Hand-over after the visit to the kitchen-fittings distributor

They sell to housing refurbishers and want a single-lever kitchen mixer tap with a low swivel spout. It must serve two bowls and sit under windows that open inwards. They plan 50,000 a year.

**Room**
- Outlet centre at least 200 mm from the tap's axis and at least 130 mm above the worktop.
- Nothing higher than 200 mm, so that the window clears it.
- No part of the spout beyond 260 mm from the axis.
- Foot no more than 60 mm across.
- A wall may stand 40 mm behind the axis; the lever must clear it at every setting.
- At most 1.4 kg without hoses and fixing kit, because many go on thin steel sinks.

**Fits to**
- One 35 mm hole, in sinks and worktops 1 to 35 mm thick. Splash water must not get into the hole.
- Hot and cold shut-off valves with G3/8 male threads, under the hole and up to 300 mm below the worktop.
- The M24 x 1 male aerators that their service vans carry.

**Use**
- Lift for flow; left for hot, right for cold. Lever and spout stay where they are left.
- Spout swings at least 120 degrees.
- No more than 15 N at the end of the lever in normal use.
- Supply 1.5 to 5 bar, water up to 70 °C. At least 8 L/min at 3 bar, fully open.
- Proof test at 25 bar with the tap shut.

**Abuse**
- People lean on the spout: 50 N down at the outlet, with no lasting bend.
- People force the lever: 70 N at its end, against the stops too.
- Loose spouts are their commonest complaint. The outlet may nod no more than 3 mm each way.

The tap has to match the bright chromed accessories beside it and stand household cleaners. Processes and suppliers are open.

**Design reasoning**

**What the brief comes down to**

Three loads size the tap. A 50 N lean at the outlet turns the spout about its bearing. A 70 N hand works on the lever. The 25 bar proof pressure acts in the body, upstream of the valve. The outlet is to be low but far out, and the hoses and the fixing stud have to pass one 35 mm hole.

**Getting far out while staying low**

1. *Straight rising spout.* A gooseneck with a half-circle over 200 mm of reach has a 100 mm radius. With its outlet at 130 mm, its crown stands above 230 mm, and the limit is 200. I use a tube that rises at 39.3 degrees from near the worktop and bends once, to 15 degrees. The outlet is 224 mm out and 149 mm up.

2. *Spout below the valve.* The spout could turn round the valve's housing. That stack is shorter, but seal grooves and a sleeve outside a 35 mm cartridge come to about 52 mm across. Below the cartridge, the sleeve and the housing are both 46 mm.

3. *Drawn tube, not a casting.* The tube is a 28 x 12 mm flat oval with a 1.5 mm wall, about 230 mm long: 97 mm² x 230 mm of brass is 190 g. A cast spout with a 3 mm wall weighs about 165 g more and narrows the inside from 9 to 6 mm. That would use most of the mass margin.
   - The lean gives 50 N x 201 mm = 10 N m at the root. Over a section modulus of 338 mm³ that is 30 MPa.
   - The root is coped and brazed to the outside of the sleeve. A socket through the wall would cut into the lower seal land.

**A spout that turns but does not wobble**

4. *Acetal carries the load and rubber seals.* The sleeve turns on a 37.7 mm journal. A split acetal glide ring in each end runs with 0.15 mm of play on the diameter. The brass seal lands have 0.5 mm, so brass does not rub on brass.
   - The lean puts 11.2 N m / 26 mm = 430 N on each ring, or 430 / (37.7 x 2.4) = 4.8 MPa on average.
   - The nod is 0.15 / 28 x 224 = 1.2 mm each way.

5. *A ring chamber feeds the spout at any angle.* Mixed water leaves the journal at the back and fills a chamber round its waist. An O-ring above and one below are squeezed 16% (2.5 mm cord in a 2.1 mm gap). They see only the aerator's back pressure, and their friction holds the spout's angle.

6. *The base ring retains without clamping.* It screws onto the foot, M34 x 1, and stops on a shoulder of the journal. The spout keeps 0.4 mm of end play however hard the ring is tightened. The ring takes 15 N m, against 5.8 N m from a hand at the lever's side stop.

**One hand for flow and temperature**

7. *Bought 35 mm ceramic cartridge.* Friction between its discs holds each setting. Its post rocks 25 degrees for flow and turns 100 degrees for temperature. A retaining nut, M38 x 1.5, presses its seals on the cup's floor.

8. *Lever over the housing.* The paddle reaches 83 mm forward, about 38 mm above the spout at its tip when shut.
   - The hub's rear edge would dip about 10 mm on lifting, with 0.8 mm free, so it is cut on a 25 degree slant.
   - A dome, spherical about the pivot, closes the view through that gap.

9. *A square socket takes the moment.* 70 N x 83 mm = 5.8 N m. Over about 11 mm of socket that is roughly 530 N at each end of the contact. An M5 grub screw takes up the 0.05 mm of play and keeps the lever on.

**Hoses and stud through one 35 mm hole**

10. *One off-centre stud.* A hollow threaded shank would have to surround both hose hexagons, which reach 15.7 mm from the axis. An M34 shank would keep about 0.7 mm of wall under its thread. An M8 stud 9.5 mm off centre leaves the rest of the hole to the hoses. A horseshoe washer goes in sideways round them.

11. *A 1 mm pilot.* The foot enters the hole by 1 mm, so it ends level with the underside of a 1 mm sink and does not hold the washers off it. An O-ring under the base ring seals on the worktop, and a second closes the path down the ring's thread.

**How each piece is made at 50,000 a year**

- Body and outlet head: hot-forged brass CW617N, then machined. Dies pay at this volume, and the forged body starts with its cup. Threads need reliefs behind them; O-rings need lead-ins.
- Swivel sleeve: turned from CW617N tube. Its bore is sized after brazing, so heat distortion is cut away.
- Spout tube: ductile brass C260, bent over a mandrel with a spare straight tail that is then cut off. The mouth reaches into the bend, so it is milled to fit the head.
- Base ring and retaining nut: turned from free-cutting C360 tube.
- Lever and dome cover: die-cast zinc with cored insides. The lever's socket leans 12.5 degrees to the die's pull, so it is milled.
- Glide rings and plug: moulded in acetal and TPE.
- Washers: stamped S355, zinc plated, and die-cut EPDM sheet.
- Visible metal is polished and chromed, with threads, fits and seal faces masked.
- Bought: cartridge, aerator, hoses, O-rings, grub screw, stud and fixing nut.

**Order of assembly**

1. Braze sleeve, tube and head; size the bore; polish and plate.
2. Put the two swivel O-rings on the journal, the upper one first.
3. Spring a glide ring into each end of the sleeve and push the spout on from below.
4. Fit the foot O-ring, the base ring and the base O-ring.
5. Drop in the cartridge; tighten the retaining nut to 8 N m; screw on the dome.
6. Fit lever, grub screw, plug and aerator. Test with water.
7. On site: hoses, stud, soft washer, clamp washer, fixing nut.

**Check against the brief**

- Reach: met, 224 mm; the spout ends at about 235 mm.
- Outlet height: met, 149 mm at the centre and 146 mm at the lowest edge.
- Overall height: met, 173 mm; the raised lever reaches 151 mm.
- Foot: met, 49.5 mm.
- Wall behind: met; the hub's top edge goes back about 35 mm at full lift.
- Mass: estimated at 1.2 kg, to be weighed.
- Hole and worktop: met from 1 to 35 mm. The fixing nut is for hand torque, about 2.4 N m for 1.5 kN; much more dishes the clamp washer.
- Supply and aerator: met, with 350 mm hoses to G3/8 and an M24 x 1 seat.
- Splash into the hole: both O-rings are squeezed 20%; to be tested.
- Settings that stay put: to be tested, since friction does it.
- Hot and cold: the hot port lies on the user's left, the cold on the right; the lever's sense is to be checked in the water test.
- Swing: met, all round. There is no stop, so the spout can be pushed against the wall.
- Lever force: to be tested; it is the cartridge's friction.
- Flow: to be tested. Cartridge (20 L/min) and aerator (13 L/min) in series give 10.9 L/min at 3 bar, before hoses and bores.
- Water at 70 °C: the cartridge is rated to 80 °C; the glide rings are to be tested hot.
- 25 bar: the body's thinnest wall, 2.2 mm beside each hose seal, sees 2.5 x 5.4 / 2.2 = 6 MPa. Cartridge and hoses are rated for 10 bar working pressure, so the complete tap is to be tested.
- 50 N lean: to be tested on the complete spout. The tube's root sees a nominal 30 MPa, but the braze, the sleeve's 2.2 mm wall behind it and a 1 mm sink under the foot must be worked out before release. The glide rings' edges may see about 22 MPa, an estimate to be tested on first samples.
- Nod: 1.2 mm as drawn, to be measured when new and again after a swivelling wear test. It depends on moulding the glide rings' wall within 0.05 mm.
- 70 N on the lever: to be tested, on the cartridge's stops, on the lever and on the fixing, whose grip against 5.8 N m of turning on the worktop is yet to be worked out. The thick zinc round the grub screw may be porous inside.
- Finish: chromed to match; resistance to cleaners to be tested.

design.py (build123d, millimetres) builds the pieces and their assembly, and ends with product, the parts list, where each made piece names the folder of its shop programs. Its other words: bodies: what moves as one, the first standing still; joins: how the copies of a body hold; joints: a tree, each at 0 in the pose drawn; holds_by: the pair that keeps a setting, or hand, or load; flexible: thin and springy; order: each copy with the way it comes from, and how far; show: about six seconds of the product at work; stands: false if it is held, hung or bolted down; mounted: what a wall, door or bench holds; yearly: how many are made in a year; spec: the ratings, loads, sizes and flows of such a product.

FILE: design.py
"""Single-lever kitchen mixer with a low swivel spout. Heights count from the worktop; spout and lever point to -x."""
from math import cos, radians, sin, tan

from build123d import *


UP = (Align.CENTER, Align.CENTER, Align.MIN)
DOWN = (Align.CENTER, Align.CENTER, Align.MAX)
EDGE = 0.3  # broken edges
THREAD_LEAD = 0.7  # chamfer at the start of a thread, in pitches

# Bought 35 mm ceramic cartridge, whose post rocks half its lift to each side of upright
CARTRIDGE_D = 35  # diameter
CARTRIDGE_SHOULDER = 24  # height of the shoulder that the ring nut holds down
CARTRIDGE_COLLAR = 26  # diameter of the collar, inside the ring nut
CARTRIDGE_TOP = 35  # height of the collar
CARTRIDGE_H = 57  # height of the lever post's top
CARTRIDGE_POST = 8  # lever post, square
CARTRIDGE_PORT = 7  # water ports
CARTRIDGE_PX = 11.2  # locating pins, each side of the middle
CARTRIDGE_PY = 6.5  # locating pins, behind the middle
CARTRIDGE_PIN = 4  # pin diameter
CARTRIDGE_LONG = 3  # pin length
POST_PIVOT = CARTRIDGE_TOP - 5
POST_L, PORT_R = CARTRIDGE_H - POST_PIVOT, CARTRIDGE_D / 4
LIFT, SWING = 25, 100

# Bought M24 x 1 male aerator, short pattern
AERATOR_D, AERATOR_PITCH, AERATOR_AF = 24, 1, 22
AERATOR_H, AERATOR_NECK, AERATOR_SEAT = 8, 4.5, 3.5
INSERT_D, AERATOR_MOUTH = 19.6, 21.8

# Base ring
RING_D, RING_H, RING_ROUND = 49.5, 5, 1.5
FOOT_THREAD, FOOT_PITCH = 34, 1  # M34 x 1, tightened to 15 N m on the journal's shoulder
FOOT_SEAL_D, FOOT_CORD, FOOT_SEAL_BORE, FOOT_SEAL_LEAD = 32, 1.5, 34.9, 0.5  # O-ring between body and ring
BASE_SEAL_D, BASE_CORD = 42, 2  # O-ring on the worktop
BASE_GROOVE_D, BASE_GROOVE_W, BASE_GROOVE_H = 42.5, 2.5, 1.6  # the O-ring clings in its groove
PIN_HOLES, PIN_HOLE_D, PIN_HOLE_L, PIN_CIRCLE = 4, 2.5, 2.5, 38.2  # for a face pin spanner

# Glide rings: split and sprung into the sleeve; they run closer to the journal than its seal lands do
GLIDE_GRIP, GLIDE_PLAY, GLIDE_PROUD, GLIDE_LEAD, GLIDE_SPLIT = 0.08, 0.15, 0.5, 0.6, 1.5
GATE_FLAT = 0.6  # depth of a flat on the rim, which keeps the gate's vestige off the seat

# Swivel sleeve
BODY_D, SLEEVE_H = 46, 28.5
SLEEVE_Z = RING_H + GLIDE_PROUD
SLEEVE_BORE, MOUTH_D, SEAT_D, SEAT_L = 38.2, 39.4, 43, 2.5  # lands and seats are sized after brazing
RECESS_D, RECESS_L, SLEEVE_PORT = 41.6, 8, 8
LEAD_IN = 30  # slope of the lead-ins on sleeve and journal

# Body
BODY_TOP = 73
END_PLAY = 0.4  # of the spout between shoulder and base ring
SHOULDER_Z = SLEEVE_Z + SLEEVE_H + GLIDE_PROUD + END_PLAY
LAND_PLAY, JOURNAL_LEAD = 0.5, 0.5
JOURNAL_D = SLEEVE_BORE - LAND_PLAY
PILOT_L = 1  # the foot enters the 35 mm mounting hole no deeper than a steel sink is thick
FOOT_RELIEF_D, FOOT_RELIEF_W = 32.5, 2  # thread relief and O-ring groove in one
WAIST_Z, WAIST_D, WAIST_W = 21, 29.6, 8.5  # ring chamber, into which the side port opens
GROOVE_D, GROOVE_W, GROOVE_SPAN, CORD = 34, 3.2, 17, 2.5  # swivel O-rings
GROOVE_Z = [SLEEVE_Z + (SLEEVE_H + side * GROOVE_SPAN) / 2 for side in (-1, 1)]
FLOOR_Z, CUP_D = 41, CARTRIDGE_D + 0.3  # seat of the 35 mm cartridge
NUT_THREAD, NUT_PITCH = 38, 1.5  # M38 x 1.5
CUP_THREAD_L, CUP_RELIEF_D, CUP_RELIEF_W = 8.5, 38.4, 3
INLETS = [(-PORT_R / 2, side * PORT_R * sin(radians(60))) for side in (1, -1)]  # hot on the user's left, then cold
PEGS = [(CARTRIDGE_PY, side * CARTRIDGE_PX) for side in (1, -1)]
PEG_HOLE, PEG_DEPTH = CARTRIDGE_PIN + 0.2, CARTRIDGE_LONG + 0.5
HOSE_THREAD, HOSE_PITCH, HOSE_TAP, HOSE_DRILL = 10, 1, 14, 15.5  # M10 x 1 hose ports
HOSE_SEAL_BORE, HOSE_SEAL_L = 10.8, 2.5
STUD_D, STUD_PITCH, STUD_CORE, STUD_X, STUD_TAP, STUD_DRILL = 8, 1.25, 6.8, 9.5, 12, 14  # M8
PIVOT_Z = FLOOR_Z + POST_PIVOT

# Retaining nut
NUT_Z = FLOOR_Z + CARTRIDGE_SHOULDER
NUT_BORE, NUT_L = CARTRIDGE_COLLAR + 0.4, 8
HEX_AF, HEX_D, HEX_L = 32, 36, 4  # for a 32 mm ring spanner
NECK_THREAD, NECK_PITCH, NECK_L = 30, 1, 6  # M30 x 1
NECK_RELIEF_D, NECK_RELIEF_W = 28.6, 1.5
NUT_H = NUT_L + HEX_L + NECK_L

# Dome cover: a sphere about the lever's pivot
DOME_R, DOME_WALL = 21, 1.5
DOME_FOOT = BODY_TOP - PIVOT_Z
DOME_TOP, DOME_THREAD_L = 13.5, 5.5  # it ends inside the lever's skirt

# Lever, measured from its pivot
SKIRT_Z = DOME_FOOT + 0.8
LEVER_TOP, LEVER_SLOPE, LEVER_L = 37.3, 8.5, 83
LEVER_TAPER, TIP_CORNER, LEVER_ROUND = 5.5, 2, 0.8
TIP_T, UNDER_SLOPE, CHEEK_X, CHEEK_FOOT, THROAT_R, THROAT_BLEND = 4.8, 11, 14, 13, 28, 2
OUTER_DRAFT, INNER_DRAFT = 0.8, 1.2
HUB_BORE, LEVER_WALL, CAST_FILLET = 42.8, 2.5, 1
HOLLOW_FROM, HOLLOW_RIM = 19, 1.7  # recess under the paddle
BOSS_W, BOSS_Z, BOSS_BACK, BOSS_CORNER = 12.5, 14, 3.2, 2.5
WELL_X, WELL_L, WELL_W = 17.2, 6, 8.5
RELIEF_X, RELIEF_L, RELIEF_W = 4.5, 5.4, 4.4
SOCKET = CARTRIDGE_POST + 0.05  # fits the cartridge's 8 mm square post on all four sides
CORNER_HOLE, CORNER_SPAN = 2, 6.8  # clear the post's corners
SCREW_D, SCREW_PITCH, SCREW_L, SCREW_TIP, SCREW_UP = 5, 0.8, 8, 3.5, 23  # M5 grub screw, so far up the post
PLUG_D, PLUG_LIP, PLUG_CROWN, PLUG_SEAT = 7, 0.9, 0.5, 17.6
PLUG_RECESS, SCREW_CLEAR, CLEAR_L = PLUG_D + 0.4, 5.3, 4
COLLAR_D, COLLAR_L = 5.9, 1  # holds the plug's lip off its seat, for a fingernail
PLUG_BORE, SHANK_D, SHANK_L, BARB_D, BARB_L = 3.2, 5.4, 2.6, 6, 1.6

# Spout
REACH, SPOUT_HEIGHT = 224, 149  # middle of the aerator's mouth
TUBE_W, TUBE_H = 28, 12  # one flat-oval section from root to head
TUBE_WALL, BRAZE_GAP, COPE_STOCK = 1.5, 0.1, 13
ROOT_Z, RISE, TILT, BEND_R = 20.5, 39.3, 15, 75
NOSE_D, NOSE_ROUND, NOSE_DROP, STUB_L, STUB_W = 27, 4, 2.3, 14, 26
NOSE_DRAFT = (2, 5)  # below and above the tube's middle
NOSE_MID, NOSE_H = NOSE_DROP + TUBE_H / 2, NOSE_DROP + TUBE_H
LAP_WALL, LAP_L = 1.3, 5  # the tube's mouth reaches into the bend, so it is sized for the spigot after bending
SPIGOT_L, SPIGOT_IN = 4.5, LAP_WALL + BRAZE_GAP
AERATOR_DEPTH, RUNOUT_D, RUNOUT_W = AERATOR_NECK + 0.5, 24.2, 1.5  # M24 x 1 aerator seat
CHAMBER_D, CHAMBER_TOP, DUCT_W, DUCT_H, DUCT_END = 16.5, 11.8, 14, 6, 3

# Under the worktop
WORKTOP = 30  # as drawn; the fixing kit clamps 1 to 35
WASHER_D, WASHER_NOTCH, WASHER_ARM, WASHER_CORNER, WASHER_HOLE = 52, 14.4, 14, 2, 8.5
SOFT_T, CLAMP_T = 2, 4
STUD_L, STUD_IN, STUD_PLAIN, STUD_SLOT_W, STUD_SLOT_L = 80, 10, 4, 1.2, 2.5  # driven home up to its plain shank
FIXING_AF, FIXING_L = 13, 24
HOSE_L, HOSE_D, HOSE_BORE, HOSE_IN, HOSE_SPLAY = 350, 11, 6, 12.5, 15
HOSE_NECK, HOSE_RING, HOSE_CORD = 8.4, 8, 1.5
HOSE_AF, HOSE_HEX_L, FERRULE_D, FERRULE_L = 12, 5, 12.5, 16
UNION_AF, UNION_L, UNION_THREAD, UNION_PITCH, UNION_DEPTH = 19, 12, 16.662, 1.337, 8  # G3/8 supply nut; it passes the 35 mm hole beside the other hose

# Places that follow from the sizes
DECK = HOSE_L + PILOT_L  # height of the worktop: the hoses hang below it
LEAN = LIFT / 2  # of the post, toward the spout, when the tap is shut
POST_PLANE = Plane.XY.rotated((0, -LEAN, 0))
SOCKET_FLOOR = Plane(POST_PLANE.location * Pos((CARTRIDGE_POST - SOCKET) / 2, 0, POST_L))  # the screw holds the post on the back wall
SCREW_PLANE = Plane(POST_PLANE.z_dir * SCREW_UP, x_dir=(0, -1, 0), z_dir=-POST_PLANE.x_dir)  # square to the post's front face
TOP_PLANE = Plane(Pos(0, 0, LEVER_TOP) * Rot(0, LEVER_SLOPE, 0))
OUTLET = Pos(-REACH, 0, SPOUT_HEIGHT) * Rot(0, TILT, 0) * Pos(0, 0, AERATOR_H)
TUBE_ROOT = Vector(-BODY_D / 2, 0, ROOT_Z)
TUBE_END = (OUTLET * Pos(STUB_L, 0, NOSE_MID)).position
TUBE_WAY, END_WAY = (Vector(-cos(radians(a)), 0, sin(radians(a))) for a in (RISE, TILT))
TUBE_KNEE = TUBE_ROOT + TUBE_WAY * ((TUBE_END - TUBE_ROOT).cross(END_WAY).Y / TUBE_WAY.cross(END_WAY).Y)
TUBE_START = TUBE_ROOT - TUBE_WAY * COPE_STOCK  # the sawn end, before it is coped


def make_body():
    with BuildPart() as body:
        with Locations((0, 0, RING_H)):  # threaded foot
            Cylinder(FOOT_THREAD / 2, RING_H + PILOT_L, align=DOWN)
        chamfer(body.edges().sort_by(Axis.Z)[0], THREAD_LEAD * FOOT_PITCH)
        with BuildSketch(Plane.XZ):  # journal, with a lead-in for the seals
            r, lead = JOURNAL_D / 2, JOURNAL_LEAD * tan(radians(LEAD_IN))
            Polygon((0, RING_H), (r - lead, RING_H), (r, RING_H + JOURNAL_LEAD), (r, SHOULDER_Z), (0, SHOULDER_Z), align=None)
        revolve(axis=Axis.Z)
        with Locations((0, 0, SHOULDER_Z)):  # housing
            Cylinder(BODY_D / 2, BODY_TOP - SHOULDER_Z, align=UP)
        chamfer(body.edges().filter_by(GeomType.CIRCLE).group_by(SortBy.RADIUS)[-1], EDGE)
        with BuildSketch(Plane.XZ):  # thread relief, O-ring grooves and ring chamber
            grooves = [(FOOT_RELIEF_D, RING_H - FOOT_RELIEF_W / 2, FOOT_RELIEF_W), (WAIST_D, WAIST_Z, WAIST_W)]
            for d, z, w in grooves + [(GROOVE_D, z, GROOVE_W) for z in GROOVE_Z]:
                with Locations((d / 2, z)):
                    Rectangle(BODY_D / 2, w, align=(Align.MIN, Align.CENTER))
        revolve(axis=Axis.Z, mode=Mode.SUBTRACT)
        with Locations((0, 0, BODY_TOP)):  # cartridge cup and its thread
            CounterBoreHole(CUP_D / 2, NUT_THREAD / 2, CUP_THREAD_L, BODY_TOP - FLOOR_Z)
        with Locations((0, 0, BODY_TOP - CUP_THREAD_L)):
            Cylinder(CUP_RELIEF_D / 2, CUP_RELIEF_W, align=DOWN, mode=Mode.SUBTRACT)
        with Locations(Plane.XY.offset(FLOOR_Z)):
            with Locations(*INLETS):
                Hole(CARTRIDGE_PORT / 2, FLOOR_Z + PILOT_L)
            with Locations(*PEGS):
                Hole(PEG_HOLE / 2, PEG_DEPTH)
            with Locations((PORT_R, 0)):  # mixed water goes down, then out at the back
                Hole(CARTRIDGE_PORT / 2, FLOOR_Z - WAIST_Z)
        with Locations(Plane.YZ.offset(PORT_R)), Locations((0, WAIST_Z)):
            Cylinder(CARTRIDGE_PORT / 2, JOURNAL_D / 2, align=UP, mode=Mode.SUBTRACT)
            Cone(0, CARTRIDGE_PORT / 2, CARTRIDGE_PORT / 2 / tan(radians(59)), align=DOWN, mode=Mode.SUBTRACT)  # drill point
        with Locations((PORT_R, 0, WAIST_Z)):
            Cone(0, CARTRIDGE_PORT / 2, CARTRIDGE_PORT / 2 / tan(radians(70)), align=DOWN, mode=Mode.SUBTRACT)
        with Locations((0, 0, -PILOT_L)):
            with Locations(*INLETS):  # hose ports, with a lead-in for the O-ring
                for d, depth in ((HOSE_SEAL_BORE, HOSE_SEAL_L), (HOSE_THREAD, HOSE_TAP), (HOSE_THREAD - HOSE_PITCH, HOSE_DRILL)):
                    Hole(d / 2, depth)
                Cone(HOSE_SEAL_BORE / 2 + EDGE, HOSE_SEAL_BORE / 2, EDGE, align=UP, mode=Mode.SUBTRACT)
            with Locations((STUD_X, 0)):
                Hole(STUD_D / 2, STUD_TAP)
                Hole(STUD_CORE / 2, STUD_DRILL)
    return body.part


def sleeve_bore():
    """The sleeve's bore as (radius, z), from end to end: glide seat, lead-in, seal land and recess, then the same mirrored."""
    run = 1 / tan(radians(LEAD_IN))
    seat, mouth, land, recess, z = SEAT_D / 2, MOUTH_D / 2, SLEEVE_BORE / 2, RECESS_D / 2, (SLEEVE_H - RECESS_L) / 2
    half = [(seat, 0), (seat, SEAT_L), (mouth, SEAT_L), (land, SEAT_L + (mouth - land) * run), (land, z - (recess - land) * run), (recess, z)]
    return half + [(r, SLEEVE_H - z) for r, z in reversed(half)]


def make_swivel_sleeve():
    with BuildPart() as sleeve:
        with BuildSketch(Plane.XZ):
            Polygon((BODY_D / 2, 0), (BODY_D / 2, SLEEVE_H), *reversed(sleeve_bore()), align=None)
        revolve(axis=Axis.Z)
        chamfer(sleeve.edges().filter_by(GeomType.CIRCLE).group_by(SortBy.RADIUS)[-1], EDGE)
        with Locations(Plane.YZ.offset(-BODY_D / 2)), Locations((0, SLEEVE_H / 2)):  # port into the spout
            Hole(SLEEVE_PORT / 2, BODY_D / 4)
    return sleeve.part


def make_spout_tube():
    with BuildPart() as tube:
        with BuildLine() as path:
            FilletPolyline(TUBE_START, TUBE_KNEE, TUBE_END, radius=BEND_R)
        with BuildSketch(Plane(TUBE_START, x_dir=(0, 1, 0), z_dir=TUBE_WAY)):
            SlotOverall(TUBE_W, TUBE_H)
            SlotOverall(TUBE_W - 2 * TUBE_WALL, TUBE_H - 2 * TUBE_WALL, mode=Mode.SUBTRACT)
        sweep(path=path.wire())
        Cylinder(BODY_D / 2, BODY_TOP, align=UP, mode=Mode.SUBTRACT)  # coped to the sleeve
        with BuildSketch(Plane(TUBE_END, x_dir=(0, 1, 0), z_dir=END_WAY)):  # straight seat for the head's spigot
            SlotOverall(TUBE_W - 2 * LAP_WALL, TUBE_H - 2 * LAP_WALL)
        extrude(amount=-LAP_L, mode=Mode.SUBTRACT)
    return tube.part


def make_head_outside():
    """The round nose, which flows into the tube's section."""
    with BuildPart() as head:
        with BuildSketch(Plane.XZ) as nose:
            r, (below, above) = NOSE_D / 2, (tan(radians(a)) for a in NOSE_DRAFT)
            Polygon((0, 0), (r - NOSE_MID * below, 0), (r, NOSE_MID), (r - TUBE_H / 2 * above, NOSE_H), (0, NOSE_H), align=None)
            fillet(nose.vertices().group_by(Axis.Y)[-1].sort_by(Axis.X)[-1], NOSE_ROUND)
        revolve(axis=Axis.Z)
        for x, width in ((0, STUB_W), (STUB_L, TUBE_W)):
            with BuildSketch(Plane.YZ.offset(x)), Locations((0, NOSE_MID)):
                SlotOverall(width, TUBE_H)
        loft(ruled=True)
    return head.part


def make_outlet_head():
    with BuildPart() as head:
        add(make_head_outside())
        with BuildSketch(Plane.YZ.offset(STUB_L)), Locations((0, NOSE_MID)):  # spigot, brazed into the tube
            SlotOverall(TUBE_W - 2 * SPIGOT_IN, TUBE_H - 2 * SPIGOT_IN)
        extrude(amount=SPIGOT_L)
        Hole(AERATOR_D / 2, AERATOR_DEPTH)
        with Locations((0, 0, AERATOR_DEPTH)):
            Cylinder(RUNOUT_D / 2, RUNOUT_W, align=DOWN, mode=Mode.SUBTRACT)
        Hole(CHAMBER_D / 2, CHAMBER_TOP)
        with BuildSketch(Plane.YZ.offset(DUCT_END)), Locations((0, CHAMBER_TOP - DUCT_H / 2)):
            SlotOverall(DUCT_W, DUCT_H)
        extrude(amount=STUB_L + SPIGOT_L, mode=Mode.SUBTRACT)
    return head.part


def make_glide_ring():
    with BuildPart() as ring:
        with Locations((0, 0, SEAT_L)):
            Cylinder((SEAT_D + GLIDE_GRIP) / 2, SEAT_L + GLIDE_PROUD, align=DOWN)
        Hole((JOURNAL_D + GLIDE_PLAY + GLIDE_GRIP) / 2)  # the split closes by the grip when it is fitted
        chamfer(ring.edges().group_by(Axis.Z)[0].sort_by(SortBy.RADIUS)[0], GLIDE_LEAD)  # eases it over the O-rings
        with Locations((0, SEAT_D / 2)):  # the split lies at the side, clear of the spout's weight
            Box(GLIDE_SPLIT, SEAT_D / 2, 2 * SEAT_L, mode=Mode.SUBTRACT)
        with Locations((0, -(SEAT_D + GLIDE_GRIP) / 2)):  # flat for the gate, opposite the split
            Box(SEAT_D, 2 * GATE_FLAT, 2 * SEAT_L, mode=Mode.SUBTRACT)
    return ring.part


def make_base_ring():
    with BuildPart() as ring:
        Cylinder(RING_D / 2, RING_H, align=UP)
        fillet(ring.edges().sort_by(Axis.Z)[-1], RING_ROUND)
        chamfer(ring.edges().sort_by(Axis.Z)[0], EDGE)
        with Locations((0, 0, RING_H)):  # thread, and the bore that seals on the body's O-ring
            Hole(FOOT_THREAD / 2)
            CounterSinkHole(FOOT_SEAL_BORE / 2, FOOT_SEAL_BORE / 2 + FOOT_SEAL_LEAD * tan(radians(LEAD_IN)), FOOT_RELIEF_W, 2 * LEAD_IN)
        with PolarLocations(PIN_CIRCLE / 2, PIN_HOLES):
            Hole(PIN_HOLE_D / 2, PIN_HOLE_L)
        with BuildSketch():  # groove for the O-ring that seals on the worktop
            Circle(BASE_GROOVE_D / 2 + BASE_GROOVE_W)
            Circle(BASE_GROOVE_D / 2, mode=Mode.SUBTRACT)
        extrude(amount=BASE_GROOVE_H, mode=Mode.SUBTRACT)
    return ring.part


def make_retaining_nut():
    with BuildPart() as nut:
        Cylinder(NUT_THREAD / 2, NUT_L, align=UP)
        chamfer(nut.edges().filter_by(GeomType.CIRCLE), (NUT_THREAD - HEX_D) / 2)
        with BuildSketch(Plane.XY.offset(NUT_L)):
            RegularPolygon(HEX_AF / 2, 6, major_radius=False)
            Circle(HEX_D / 2, mode=Mode.INTERSECT)
        extrude(amount=HEX_L)
        with Locations((0, 0, NUT_H)):  # threaded neck for the dome
            Cylinder(NECK_RELIEF_D / 2, NECK_L, align=DOWN)
            Cylinder(NECK_THREAD / 2, NECK_L - NECK_RELIEF_W, align=DOWN)
        chamfer(nut.edges().sort_by(Axis.Z)[-1], THREAD_LEAD * NECK_PITCH)
        Hole(NUT_BORE / 2)
    return nut.part


def make_dome_cover():
    with BuildPart() as dome:
        with BuildSketch(Plane.XZ):
            Circle(DOME_R)
            with BuildSketch(mode=Mode.SUBTRACT) as room:  # for the nut's hexagon
                Circle(DOME_R - DOME_WALL)
                Rectangle(2 * DOME_R, 2 * (DOME_TOP - DOME_THREAD_L), mode=Mode.INTERSECT)
                fillet(room.vertices().group_by(Axis.Y)[-1], CAST_FILLET)
            with Locations((NECK_THREAD / 2, DOME_FOOT)):
                Rectangle(DOME_R, DOME_TOP - DOME_FOOT, align=Align.MIN, mode=Mode.INTERSECT)
        revolve(axis=Axis.Z)
    return dome.part


def lever_outline(inset=0):
    """The lever from above: a round back, and straight sides that narrow to the tip."""
    r, a, tip = BODY_D / 2 - inset, radians(LEVER_TAPER), LEVER_L - inset
    x, y, half = -r * sin(a), r * cos(a), r / cos(a) - tip * tan(a)
    with BuildSketch() as outline:
        with BuildLine():
            ThreePointArc((x, -y), (r, 0), (x, y))
            FilletPolyline((x, y), (-tip, half), (-tip, -half), (x, -y), radius=TIP_CORNER)
        make_face()
    return outline.sketch

def make_lever_outside():
    tall, draft = LEVER_L, tan(radians(OUTER_DRAFT))
    tip_z = LEVER_TOP + LEVER_L * tan(radians(LEVER_SLOPE)) - TIP_T
    under = [(-x, tip_z + (x - LEVER_L) * tan(radians(UNDER_SLOPE))) for x in (CHEEK_X, 2 * LEVER_L)]
    with BuildPart() as lever:
        with BuildSketch(Plane.XY.offset(SKIRT_Z)):
            add(lever_outline())
        extrude(amount=tall, taper=-OUTER_DRAFT)
        split(bisect_by=TOP_PLANE, keep=Keep.BOTTOM)
        with BuildSketch(Plane.XZ):  # the throat under the paddle
            with BuildLine():
                FilletPolyline((-CHEEK_FOOT, 0), *under, radius=THROAT_R)
                Polyline(under[1], (-2 * LEVER_L, 0), (-CHEEK_FOOT, 0))
            make_face()
        extrude(amount=BODY_D, both=True, mode=Mode.SUBTRACT)
        top = lever.faces().sort_by(Axis.Z)[-1]
        below = [e for e in lever.edges(Select.NEW) if abs(e.tangent_at(0.5).Y) < 0.9 or e.center().X < -LEVER_L]
        fillet(top.edges() + below, LEVER_ROUND)
        with BuildPart():  # the round front of the hub
            with Locations((0, 0, SKIRT_Z)):
                Cone(BODY_D / 2, BODY_D / 2 + tall * draft, tall, align=UP)
            split(bisect_by=TOP_PLANE.offset(-LEVER_WALL), keep=Keep.BOTTOM)
            split(bisect_by=Plane.YZ.offset(-CHEEK_X / 2), keep=Keep.BOTTOM)
        fillet([e for e in lever.edges(Select.NEW) if e.center().Z > SKIRT_Z + 1 and e.center().X < -CHEEK_FOOT], THROAT_BLEND)
        split(bisect_by=Plane.XY.rotated((0, -LIFT, 0)).offset(SKIRT_Z))  # the back clears the housing at full lift
    return lever.part


def core_pin(length, width, corner, height, draft):
    with BuildPart() as core:
        for z in (0, height):
            with BuildSketch(Plane.XY.offset(z)):
                loss = 2 * z * tan(radians(draft))
                RectangleRounded(length - loss, width - loss, corner)
        loft(ruled=True)
    return core.part


def make_lever_casting():
    tall, ceiling = LEVER_L, TOP_PLANE.offset(-LEVER_WALL)
    with BuildPart() as lever:
        add(make_lever_outside())
        with BuildPart(mode=Mode.SUBTRACT) as hub:  # hollow hub, less the boss that ties the socket to its front
            with BuildSketch():
                Circle(HUB_BORE / 2)
            extrude(amount=tall, taper=INNER_DRAFT)
            with BuildSketch(Plane.XY.offset(BOSS_Z)):
                with Locations((BOSS_BACK, 0)):
                    RectangleRounded(BODY_D, BOSS_W, BOSS_CORNER, align=(Align.MAX, Align.CENTER))
            extrude(amount=tall, taper=-INNER_DRAFT, mode=Mode.SUBTRACT)
            fillet([e for e in hub.edges(Select.NEW) if e.length > LEVER_TOP], CAST_FILLET)
            with Locations((-WELL_X, 0, BOSS_Z)):  # a well between plug and screw
                add(core_pin(WELL_L, WELL_W, CAST_FILLET, LEVER_TOP, INNER_DRAFT))
            with Locations((-RELIEF_X, 0, BOSS_Z)):  # a core lightens the boss where the socket is cut
                add(core_pin(RELIEF_L, RELIEF_W, CAST_FILLET, LEVER_TOP, INNER_DRAFT))
            split(bisect_by=ceiling, keep=Keep.BOTTOM)
            fillet(hub.faces().filter_by(TOP_PLANE).edges(), CAST_FILLET / 2)
        with BuildPart(mode=Mode.SUBTRACT) as hollow:  # recess under the paddle
            for z in (BOSS_Z, tall):
                with BuildSketch(Plane.XY.offset(z)) as recess:
                    lean = (z - BOSS_Z) * tan(radians(INNER_DRAFT))
                    add(lever_outline(HOLLOW_RIM + lean))
                    split(bisect_by=Plane.YZ.offset(-HOLLOW_FROM - lean), keep=Keep.BOTTOM)
                    Circle(BODY_D / 2 + EDGE + lean, mode=Mode.SUBTRACT)
                    fillet(recess.vertices().group_by(Axis.X)[-1], 1.5 * CAST_FILLET)
            loft(ruled=True)
            split(bisect_by=ceiling, keep=Keep.BOTTOM)
            fillet(hollow.faces().sort_by(Axis.Z)[-1].edges(), CAST_FILLET)
    return lever.part


def make_lever():
    with BuildPart() as lever:
        add(make_lever_casting())
        with BuildSketch(SOCKET_FLOOR):  # square socket in line with the post, whose top seats on its floor
            Rectangle(SOCKET, SOCKET)
            with GridLocations(CORNER_SPAN, CORNER_SPAN, 2, 2):
                Circle(CORNER_HOLE / 2)
        extrude(amount=-POST_L, mode=Mode.SUBTRACT)
        with Locations(SCREW_PLANE.offset(PLUG_SEAT)):
            CounterBoreHole(SCREW_D / 2, SCREW_CLEAR / 2, CLEAR_L, PLUG_SEAT)
            Cylinder(PLUG_RECESS / 2, PLUG_D, align=UP, mode=Mode.SUBTRACT)
    return lever.part


def make_plug():
    with BuildPart() as plug:
        with BuildSketch(Plane.XZ):
            head, collar, shank, barb, bore = (d / 2 for d in (PLUG_D, COLLAR_D, SHANK_D, BARB_D, PLUG_BORE))
            rim, tip = COLLAR_L + PLUG_LIP, -SHANK_L - BARB_L
            with BuildLine():  # hollow, with a barb that slopes both ways and snaps into the lever's well
                side = Polyline((0, rim + PLUG_CROWN), (0, COLLAR_L), (bore, COLLAR_L), (bore, tip), (shank - EDGE, tip), (barb, -SHANK_L - BARB_L / 3),
                                (shank, -SHANK_L), (shank, 0), (collar, 0), (collar, COLLAR_L), (head, COLLAR_L), (head, rim))
                TangentArc(side @ 0, side @ 1, tangent=(1, 0))
            make_face()
        revolve(axis=Axis.Z)
    return plug.part


def washer_outline():
    """A horseshoe that passes the hoses' hexagons and bears on both sides of the 35 mm mounting hole."""
    with BuildSketch() as outline:
        Circle(WASHER_D / 2)
        split(bisect_by=Plane.YZ.offset(-WASHER_ARM))
        with Locations(*[(x - WASHER_D / 2, y) for x, y in INLETS]):
            SlotCenterToCenter(WASHER_D, WASHER_NOTCH, mode=Mode.SUBTRACT)
        Rectangle(WASHER_D, WASHER_NOTCH, align=(Align.MAX, Align.CENTER), mode=Mode.SUBTRACT)
        fillet(outline.vertices().filter_by(lambda v: round(v.X, 3) in (0, -WASHER_ARM)), WASHER_CORNER)
        with Locations((STUD_X, 0)):
            Circle(WASHER_HOLE / 2, mode=Mode.SUBTRACT)
    return outline.sketch


def make_clamp_washer():
    with BuildPart() as washer:
        extrude(washer_outline(), amount=CLAMP_T)
    return washer.part


def make_soft_washer():
    with BuildPart() as washer:
        extrude(washer_outline(), amount=SOFT_T)
    return washer.part


# Bought parts

def make_o_ring(bore, cord):
    with BuildPart() as ring:
        Torus((bore + cord) / 2, cord / 2)
    return ring.part


def make_grub_screw():
    with BuildPart() as screw:
        Cylinder(SCREW_D / 2, SCREW_L, align=DOWN)
        chamfer(screw.edges().sort_by(Axis.Z)[0], (SCREW_D - SCREW_TIP) / 2)
        with BuildSketch():
            RegularPolygon(2.5 / 2, 6, major_radius=False)
        extrude(amount=-3, mode=Mode.SUBTRACT)
    return screw.part


def make_stud():
    with BuildPart() as stud:
        Cylinder(STUD_D / 2, STUD_L, align=DOWN)
        chamfer(stud.edges().sort_by(Axis.Z)[0], 0.6)
        with Locations((0, 0, -STUD_L)):  # screwdriver slot
            Box(STUD_D, STUD_SLOT_W, STUD_SLOT_L, align=UP, mode=Mode.SUBTRACT)
    return stud.part


def make_fixing_nut():
    with BuildPart() as nut:
        with BuildSketch():
            RegularPolygon(FIXING_AF / 2, 6, major_radius=False, rotation=30)
            Circle(STUD_D / 2, mode=Mode.SUBTRACT)
        extrude(amount=-FIXING_L)
    return nut.part


def make_hose():
    """A braided hose with its swaged ends; the braid and the supply nut's flat washer are left out"""
    path = FilletPolyline((0, 0, 0), (0, 0, -STUD_L), (0, HOSE_SPLAY, STUD_L - HOSE_L), (0, HOSE_SPLAY, -HOSE_L), radius=HOSE_L)
    with BuildPart() as hose:
        with BuildSketch():
            Circle(HOSE_D / 2)
            Circle(HOSE_BORE / 2, mode=Mode.SUBTRACT)
        sweep(path=path)
        for end, af, length in ((Plane.XY, HOSE_AF, HOSE_HEX_L), (-Plane(path @ 1), UNION_AF, UNION_L)):
            with BuildSketch(end):
                RegularPolygon(af / 2, 6, major_radius=False)
                Circle(HOSE_BORE / 2, mode=Mode.SUBTRACT)
            extrude(amount=-length)
            with BuildSketch(end.offset(-length)):
                Circle(FERRULE_D / 2)
                Circle(HOSE_BORE / 2, mode=Mode.SUBTRACT)
            extrude(amount=-FERRULE_L)
        with Locations(end):
            Hole(UNION_THREAD / 2, UNION_DEPTH)
        Cylinder(HOSE_NECK / 2, HOSE_IN, align=UP)
        with Locations((0, 0, HOSE_IN)):
            Cylinder(HOSE_THREAD / 2, HOSE_IN - HOSE_SEAL_L, align=DOWN)
            Hole(HOSE_BORE / 2, HOSE_IN)
    return hose.part


def make_cartridge_body():
    with BuildPart() as body:
        Cylinder(CARTRIDGE_D / 2, CARTRIDGE_SHOULDER, align=(Align.CENTER, Align.CENTER, Align.MIN))
        with BuildSketch(Plane.XY.offset(0.3 * CARTRIDGE_SHOULDER)):  # the band where the base is clipped to the housing
            Circle(CARTRIDGE_D / 2)
            Circle(CARTRIDGE_D / 2 - 0.8, mode=Mode.SUBTRACT)
        extrude(amount=1.2, mode=Mode.SUBTRACT)
        Cylinder(CARTRIDGE_COLLAR / 2, CARTRIDGE_TOP, align=(Align.CENTER, Align.CENTER, Align.MIN))
        chamfer(body.edges().group_by(Axis.Z)[-1], 0.6)
        with Locations((0, 0, CARTRIDGE_TOP)):  # the carrier's seat
            Cylinder(CARTRIDGE_COLLAR / 2 - 1.8, 18, mode=Mode.SUBTRACT)
        with PolarLocations(0.25 * CARTRIDGE_D, 3, start_angle=90):
            Cylinder(CARTRIDGE_PORT / 2, 8, mode=Mode.SUBTRACT)
            Cylinder(CARTRIDGE_PORT / 2 + 1.5, 4, mode=Mode.SUBTRACT)
        with Locations((-CARTRIDGE_PX, CARTRIDGE_PY, 0), (CARTRIDGE_PX, CARTRIDGE_PY, 0)):
            Cylinder(CARTRIDGE_PIN / 2, CARTRIDGE_LONG, align=(Align.CENTER, Align.CENTER, Align.MAX))
    return body.part


def make_cartridge_seals():
    with BuildPart() as seals:
        with BuildSketch(Plane.XY.offset(-0.8)):  # they stand out of the underside, to be pressed on the tap's floor
            with PolarLocations(0.25 * CARTRIDGE_D, 3, start_angle=90):
                Circle(CARTRIDGE_PORT / 2 + 1.42)
                Circle(CARTRIDGE_PORT / 2, mode=Mode.SUBTRACT)
        extrude(amount=2.75)
    return seals.part


def make_cartridge_carrier():
    with BuildPart() as carrier:
        with Locations((0, 0, CARTRIDGE_TOP - 0.3)):
            Cylinder(CARTRIDGE_COLLAR / 2 - 1.9, 8.6, align=(Align.CENTER, Align.CENTER, Align.MAX))
            Box(CARTRIDGE_POST + 0.2, 1.25 * CARTRIDGE_POST + 1, 20, mode=Mode.SUBTRACT)  # the slot in which the post tilts
        with Locations(Location((0, 0, CARTRIDGE_TOP - 5), (0, 90, 0))):
            Cylinder(1.55, CARTRIDGE_COLLAR - 6, mode=Mode.SUBTRACT)
    return carrier.part


def make_cartridge_post():
    with BuildPart() as post:
        with Locations((0, 0, CARTRIDGE_TOP - 7.5)):
            Box(CARTRIDGE_POST, CARTRIDGE_POST, CARTRIDGE_H - CARTRIDGE_TOP + 7.5, align=(Align.CENTER, Align.CENTER, Align.MIN))
        chamfer(post.edges().group_by(Axis.Z)[-1], 0.7)
        with Locations(Location((0, 0, CARTRIDGE_TOP - 5), (0, 90, 0))):
            Cylinder(1.5, CARTRIDGE_COLLAR - 6.4)  # the pin on which it tilts
    return post.part


def make_aerator_shell():
    with BuildPart() as shell:
        Cylinder(AERATOR_D / 2, AERATOR_H, align=DOWN)
        fillet(shell.edges().group_by(Axis.Z)[0], 0.5)
        Cylinder(AERATOR_D / 2 - 0.75, 0.5, align=UP)
        with Locations((0, 0, AERATOR_NECK)):
            Cylinder(AERATOR_D / 2, AERATOR_NECK - 0.5, align=DOWN)
            chamfer(shell.edges().group_by(Axis.Z)[-1], 0.4)
            CounterBoreHole(INSERT_D / 2 + 0.05, AERATOR_MOUTH / 2, AERATOR_NECK - AERATOR_SEAT, AERATOR_H + AERATOR_NECK - 1)
        Hole(INSERT_D / 2 - 0.7)  # a lip holds the insert
        with Locations((0, 0, -AERATOR_H)), GridLocations(AERATOR_AF + 10, 0, 2, 1):  # spanner flats
            Box(10, AERATOR_D, 3.5, align=UP, mode=Mode.SUBTRACT)
    return shell.part


def make_aerator_insert():
    with BuildPart() as insert:
        with Locations((0, 0, AERATOR_SEAT)):
            Cylinder(INSERT_D / 2, AERATOR_H + AERATOR_SEAT - 1, align=DOWN)
            Cylinder(INSERT_D / 2 - 0.8, AERATOR_H + AERATOR_SEAT - 0.3, align=DOWN)
            Hole(INSERT_D / 2 - 1.6, 1)
        with BuildSketch(Plane.XY.offset(AERATOR_SEAT)):  # the honeycomb that straightens the stream, without sieves and air slots
            with Locations(*[p for p in HexLocations(1.15, 15, 15).local_locations if p.position.length < INSERT_D / 2 - 2.8]):
                RegularPolygon(0.85, 6, major_radius=False)
        extrude(amount=-AERATOR_H - AERATOR_SEAT, mode=Mode.SUBTRACT)
    return insert.part


def make_aerator_washer():
    with BuildPart() as washer:
        with Locations((0, 0, AERATOR_SEAT)):
            Cylinder(AERATOR_MOUTH / 2 - 0.1, 1.8, align=UP)
        Hole(INSERT_D / 2 - 1.6)
    return washer.part


if __name__ == "__main__":
    glide, swivel_seal = make_glide_ring(), make_o_ring(GROOVE_D, CORD)
    hose, hose_seal = make_hose(), make_o_ring(HOSE_RING, HOSE_CORD)
    deck, pivot = Pos(0, 0, DECK), Pos(0, 0, DECK + PIVOT_Z)
    foot, aerator = deck * Pos(0, 0, -PILOT_L), deck * OUTLET * Rot(0, 0, 90)
    cartridge = Pos(0, 0, -POST_PIVOT) * Rot(0, 0, -90)
    assembly = Compound(children=[
        deck * make_body(),  # Body-1
        deck * make_base_ring(),  # Base ring-1
        deck * Pos(0, 0, BASE_GROOVE_H - BASE_CORD / 2) * make_o_ring(BASE_SEAL_D, BASE_CORD),  # Base O-ring-1
        deck * Pos(0, 0, RING_H - FOOT_RELIEF_W / 2) * make_o_ring(FOOT_SEAL_D, FOOT_CORD),  # Foot O-ring-1
        *[deck * Pos(0, 0, z) * swivel_seal for z in GROOVE_Z],  # Swivel O-ring
        deck * Pos(0, 0, SLEEVE_Z) * glide,  # Glide ring-1
        deck * Pos(0, 0, SLEEVE_Z + SLEEVE_H) * Rot(180, 0, 0) * glide,  # Glide ring-2
        deck * Pos(0, 0, SLEEVE_Z) * make_swivel_sleeve(),  # Swivel sleeve-1
        deck * make_spout_tube(),  # Spout tube-1
        deck * OUTLET * make_outlet_head(),  # Outlet head-1
        aerator * make_aerator_shell(),  # Aerator shell-1
        aerator * make_aerator_insert(),  # Aerator insert-1
        aerator * make_aerator_washer(),  # Aerator washer-1
        pivot * cartridge * make_cartridge_body(),  # Cartridge body-1
        pivot * cartridge * make_cartridge_seals(),  # Cartridge seals-1
        pivot * cartridge * make_cartridge_carrier(),  # Cartridge carrier-1
        pivot * POST_PLANE.location * cartridge * make_cartridge_post(),  # Cartridge post-1
        deck * Pos(0, 0, NUT_Z) * make_retaining_nut(),  # Retaining nut-1
        pivot * make_dome_cover(),  # Dome cover-1
        pivot * make_lever(),  # Lever-1
        pivot * SCREW_PLANE.offset(CARTRIDGE_POST / 2 + SCREW_L).location * make_grub_screw(),  # Grub screw-1
        pivot * SCREW_PLANE.offset(PLUG_SEAT).location * make_plug(),  # Plug-1
        *[foot * Pos(x, y) * Rot(0, 0, turn) * hose for (x, y), turn in zip(INLETS, (0, 180))],  # Hose
        *[foot * Pos(x, y, HOSE_SEAL_L / 2) * hose_seal for x, y in INLETS],  # Hose O-ring
        foot * Pos(STUD_X, 0, STUD_IN) * make_stud(),  # Stud-1
        deck * Pos(0, 0, -WORKTOP - SOFT_T) * make_soft_washer(),  # Soft washer-1
        deck * Pos(0, 0, -WORKTOP - SOFT_T - CLAMP_T) * make_clamp_washer(),  # Clamp washer-1
        deck * Pos(STUD_X, 0, -WORKTOP - SOFT_T - CLAMP_T) * make_fixing_nut(),  # Fixing nut-1
    ])


def thread(male, d, pitch, start, end):
    return {"male": male, "d": d, "pitch": pitch, "from": list(start), "to": list(end)}


def made(folder, material, finish, *threads):
    return {"folder": folder, "material": material, "finish": finish, **({"threads": threads} if threads else {})}


CARTRIDGE = "mixer ceramic cartridge 35 mm, post 8 square"  # 20 L/min at 3 bar, 10 bar, 80 C
AERATOR = "short aerator M24x1 male, 13 L/min at 3 bar, chrome"
AERATOR_COPIES = ["Aerator shell-1", "Aerator insert-1", "Aerator washer-1"]
product = {
    "name": "Single-lever kitchen mixer tap with swivel spout",
    "yearly": 50000,
    "pieces": {
        "Body": made("body", "brass CW617N", "chrome",
                     thread(True, FOOT_THREAD, FOOT_PITCH, (0, 0, -PILOT_L), (0, 0, RING_H - FOOT_RELIEF_W)),
                     thread(False, NUT_THREAD, NUT_PITCH, (0, 0, BODY_TOP), (0, 0, BODY_TOP - CUP_THREAD_L)),
                     thread(False, STUD_D, STUD_PITCH, (STUD_X, 0, -PILOT_L), (STUD_X, 0, STUD_TAP - PILOT_L)),
                     *[thread(False, HOSE_THREAD, HOSE_PITCH, (x, y, HOSE_SEAL_L - PILOT_L), (x, y, HOSE_TAP - PILOT_L)) for x, y in INLETS]),
        "Base ring": made("base_ring", "brass C360", "chrome", thread(False, FOOT_THREAD, FOOT_PITCH, (0, 0, RING_H - FOOT_RELIEF_W), (0, 0, 0))),
        "Swivel sleeve": made("swivel_sleeve", "brass CW617N", "chrome"),
        "Spout tube": made("spout_tube", "brass C260", "chrome"),
        "Outlet head": made("outlet_head", "brass CW617N", "chrome", thread(False, AERATOR_D, AERATOR_PITCH, (0, 0, 0), (0, 0, AERATOR_DEPTH - RUNOUT_W))),
        "Glide ring": made("glide_ring", "acetal (POM)", "black plastic"),
        "Retaining nut": made("retaining_nut", "brass C360", "brass",
                              thread(True, NUT_THREAD, NUT_PITCH, (0, 0, 0), (0, 0, NUT_L)),
                              thread(True, NECK_THREAD, NECK_PITCH, (0, 0, NUT_H), (0, 0, NUT_H - NECK_L + NECK_RELIEF_W))),
        "Dome cover": made("dome_cover", "zinc", "chrome", thread(False, NECK_THREAD, NECK_PITCH, (0, 0, DOME_TOP - DOME_THREAD_L), (0, 0, DOME_TOP))),
        "Lever": made("lever", "zinc", "chrome"),
        "Plug": made("plug", "TPE", "#8e9195 plastic"),
        "Clamp washer": made("clamp_washer", "structural steel S355", "zinc steel"),
        "Soft washer": made("soft_washer", "rubber EPDM", "black rubber"),
        "Base O-ring": {"bought": f"ORING {BASE_SEAL_D}x{BASE_CORD}", "material": "rubber EPDM"},
        "Foot O-ring": {"bought": f"ORING {FOOT_SEAL_D}x{FOOT_CORD}", "material": "rubber EPDM"},
        "Swivel O-ring": {"bought": f"ORING {GROOVE_D}x{CORD}", "material": "rubber EPDM"},
        "Hose O-ring": {"bought": f"ORING {HOSE_RING}x{HOSE_CORD}", "material": "rubber EPDM"},
        "Grub screw": {"bought": f"ISO4026 M{SCREW_D}x{SCREW_L}", "material": "stainless steel 304", "finish": "stainless steel"},
        "Stud": {"bought": f"slotted tap fixing stud M{STUD_D} x {STUD_L}, screw-in end as DIN 939", "material": "stainless steel 304", "finish": "stainless steel", "grams": 26,
                 "threads": [thread(True, STUD_D, STUD_PITCH, (0, 0, 0), (0, 0, -STUD_IN)), thread(True, STUD_D, STUD_PITCH, (0, 0, -STUD_L), (0, 0, -STUD_IN - STUD_PLAIN))]},
        "Fixing nut": {"bought": "long hexagon nut DIN 6334 M8 x 24, brass", "material": "brass", "finish": "brass", "grams": 20,
                       "threads": [thread(False, STUD_D, STUD_PITCH, (0, 0, 0), (0, 0, -FIXING_L))]},
        "Hose": {"bought": "flexible tap connector M10x1 to G3/8, 350 mm, EPDM in stainless braid, 10 bar", "material": "stainless steel 304",
                 "finish": "stainless steel", "grams": 75,
                 "threads": [thread(True, HOSE_THREAD, HOSE_PITCH, (0, 0, HOSE_SEAL_L), (0, 0, HOSE_IN)),
                             thread(False, UNION_THREAD, UNION_PITCH, (0, HOSE_SPLAY, -HOSE_L), (0, HOSE_SPLAY, UNION_DEPTH - HOSE_L))]},
        "Cartridge body": {"bought": CARTRIDGE, "material": "pom", "finish": "white plastic", "grams": 35},
        "Cartridge seals": {"bought": CARTRIDGE, "material": "rubber", "finish": "black rubber", "grams": 0.7, "flexible": True},  # three rings, drawn free although the nut presses them flush
        "Cartridge carrier": {"bought": CARTRIDGE, "material": "pom", "finish": "grey plastic", "grams": 4.5},
        "Cartridge post": {"bought": CARTRIDGE, "material": "brass", "finish": "brass", "grams": 12.1},

        "Aerator shell": {"bought": AERATOR, "material": "brass", "finish": "chrome", "grams": 14,
                          "threads": [thread(True, AERATOR_D, AERATOR_PITCH, (0, 0, 0.5), (0, 0, AERATOR_NECK))]},
        "Aerator insert": {"bought": AERATOR, "material": "pom", "finish": "grey plastic", "grams": 2},
        "Aerator washer": {"bought": AERATOR, "material": "rubber", "finish": "rubber", "grams": 0.3},
    },
    "bodies": {
        "tap": ["Body-1"],
        "spout": ["Swivel sleeve-1", "Spout tube-1", "Outlet head-1", "Glide ring-1", "Glide ring-2", *AERATOR_COPIES],
        "carrier": ["Cartridge carrier-1"],
        "lever": ["Cartridge post-1", "Lever-1", "Grub screw-1", "Plug-1"],
    },
    "joins": [
        ["Spout tube-1", "Swivel sleeve-1", "solder"],  # silver braze by torch in a jig, with a fillet all round the coped root
        ["Outlet head-1", "Spout tube-1", "solder"],  # silver braze by torch, lapped on the spigot
        ["Glide ring-1", "Swivel sleeve-1", "press"],
        ["Glide ring-2", "Swivel sleeve-1", "press"],
        ["Plug-1", "Lever-1", "snap"],
    ],
    "joints": [
        {"name": "swivel", "type": "hinge", "on": "tap", "moves": "spout", "at": [0, 0, DECK + WAIST_Z], "axis": [0, 0, 1],
         "holds_by": ["Swivel O-ring-1", "Swivel sleeve-1"]},  # both O-rings drag alike
        {"name": "mix", "type": "hinge", "on": "tap", "moves": "carrier", "at": [0, 0, DECK + FLOOR_Z], "axis": [0, 0, 1],
         "range": [-SWING / 2, SWING / 2], "holds_by": ["Cartridge body-1", "Cartridge carrier-1"]},
        {"name": "lift", "type": "hinge", "on": "carrier", "moves": "lever", "at": [0, 0, DECK + PIVOT_Z], "axis": [0, 1, 0],
         "range": [0, LIFT], "holds_by": ["Cartridge carrier-1", "Cartridge post-1"]},
    ],
    "order": [
        {"group": "spout", "steps": [
            {"put": ["Swivel sleeve-1"]},
            {"put": ["Spout tube-1"], "from": list(TUBE_WAY), "travel": 20},
            {"put": ["Outlet head-1"], "from": list(END_WAY), "travel": 15},  # brazed, bored, polished and plated before the rings go in
            {"put": ["Glide ring-1"], "from": [0, 0, -1], "travel": 10},
            {"put": ["Glide ring-2"], "from": [0, 0, 1], "travel": 10}]},
        {"put": ["Body-1"]},
        {"put": ["Swivel O-ring-2"], "from": [0, 0, -1], "travel": 35},
        {"put": ["Swivel O-ring-1"], "from": [0, 0, -1], "travel": 20},
        {"put": ["@spout"], "from": [0, 0, -1], "travel": 45},
        {"put": ["Foot O-ring-1"], "from": [0, 0, -1], "travel": 10},
        {"put": ["Base ring-1"], "from": [0, 0, -1], "travel": 15},
        {"put": ["Base O-ring-1"], "from": [0, 0, -1], "travel": 10},
        {"put": ["Cartridge body-1", "Cartridge seals-1", "Cartridge carrier-1", "Cartridge post-1"], "from": [0, 0, 1], "travel": 45},
        {"put": ["Retaining nut-1"], "from": [0, 0, 1], "travel": 45},
        {"put": ["Dome cover-1"], "from": [0, 0, 1], "travel": 35},
        {"put": ["Lever-1"], "from": list(POST_PLANE.z_dir), "travel": 40},
        {"put": ["Grub screw-1"], "from": list(SCREW_PLANE.z_dir), "travel": 25},
        {"put": ["Plug-1"], "from": list(SCREW_PLANE.z_dir), "travel": 15},
        {"put": AERATOR_COPIES, "from": list(-Plane(OUTLET).z_dir), "travel": 20},
        {"group": "hot hose", "steps": [{"put": ["Hose-1"]}, {"put": ["Hose O-ring-1"], "from": [0, 0, 1], "travel": 15}]},
        {"put": ["@hot hose"], "from": [0, 0, -1], "travel": 20},
        {"group": "cold hose", "steps": [{"put": ["Hose-2"]}, {"put": ["Hose O-ring-2"], "from": [0, 0, 1], "travel": 15}]},
        {"put": ["@cold hose"], "from": [0, 0, -1], "travel": 20},
        {"put": ["Stud-1"], "from": [0, 0, -1], "travel": 20},
        {"put": ["Soft washer-1"], "path": [[0, 0, -45], [40, 0, 0]]},
        {"put": ["Clamp washer-1"], "path": [[0, 0, -42], [40, 0, 0]]},
        {"put": ["Fixing nut-1"], "from": [0, 0, -1], "travel": 40},
    ],
    "show": [
        {"move": {"lift": LIFT}, "seconds": 1},
        {"move": {"mix": -45}, "seconds": 0.8},
        {"move": {"mix": 45}, "seconds": 1.2},
        {"move": {"mix": 0, "swivel": 60}, "seconds": 1},
        {"move": {"swivel": -60}, "seconds": 1.4},
        {"move": {"swivel": 0, "lift": 0}, "seconds": 1},
    ],
    "stands": False,
    "mounted": ["Base ring-1", "Base O-ring-1", "Soft washer-1"],  # stud and nut clamp the worktop between these with 1.5 kN; the worktop is left out
    "spec": {
        "mates": [["Body-1", "M10x1"], ["Outlet head-1", "M24x1"], ["Hose-1", "G3/8"], ["Hose-2", "G3/8"]],
        # proof pressure of the body, a lean on the spout, and a hard hand on the lever
        "loads": [{"in": "Body-1", "bar": 25}, {"on": "Outlet head-1", "newtons": 50, "way": [0, 0, -1]}, {"joint": "lift", "newtons": 70}],
        "flows": [{"of": "water", "bar": 6, "in": [x, y + side * HOSE_SPLAY, UNION_DEPTH], "out": list((Pos(0, 0, DECK) * OUTLET * Pos(0, 0, AERATOR_DEPTH + 1)).position),
                   "open": {"lift": LIFT}, "shut": {"lift": 0}, "bore": HOSE_BORE} for (x, y), side in zip(INLETS, (1, -1))],
    },
}
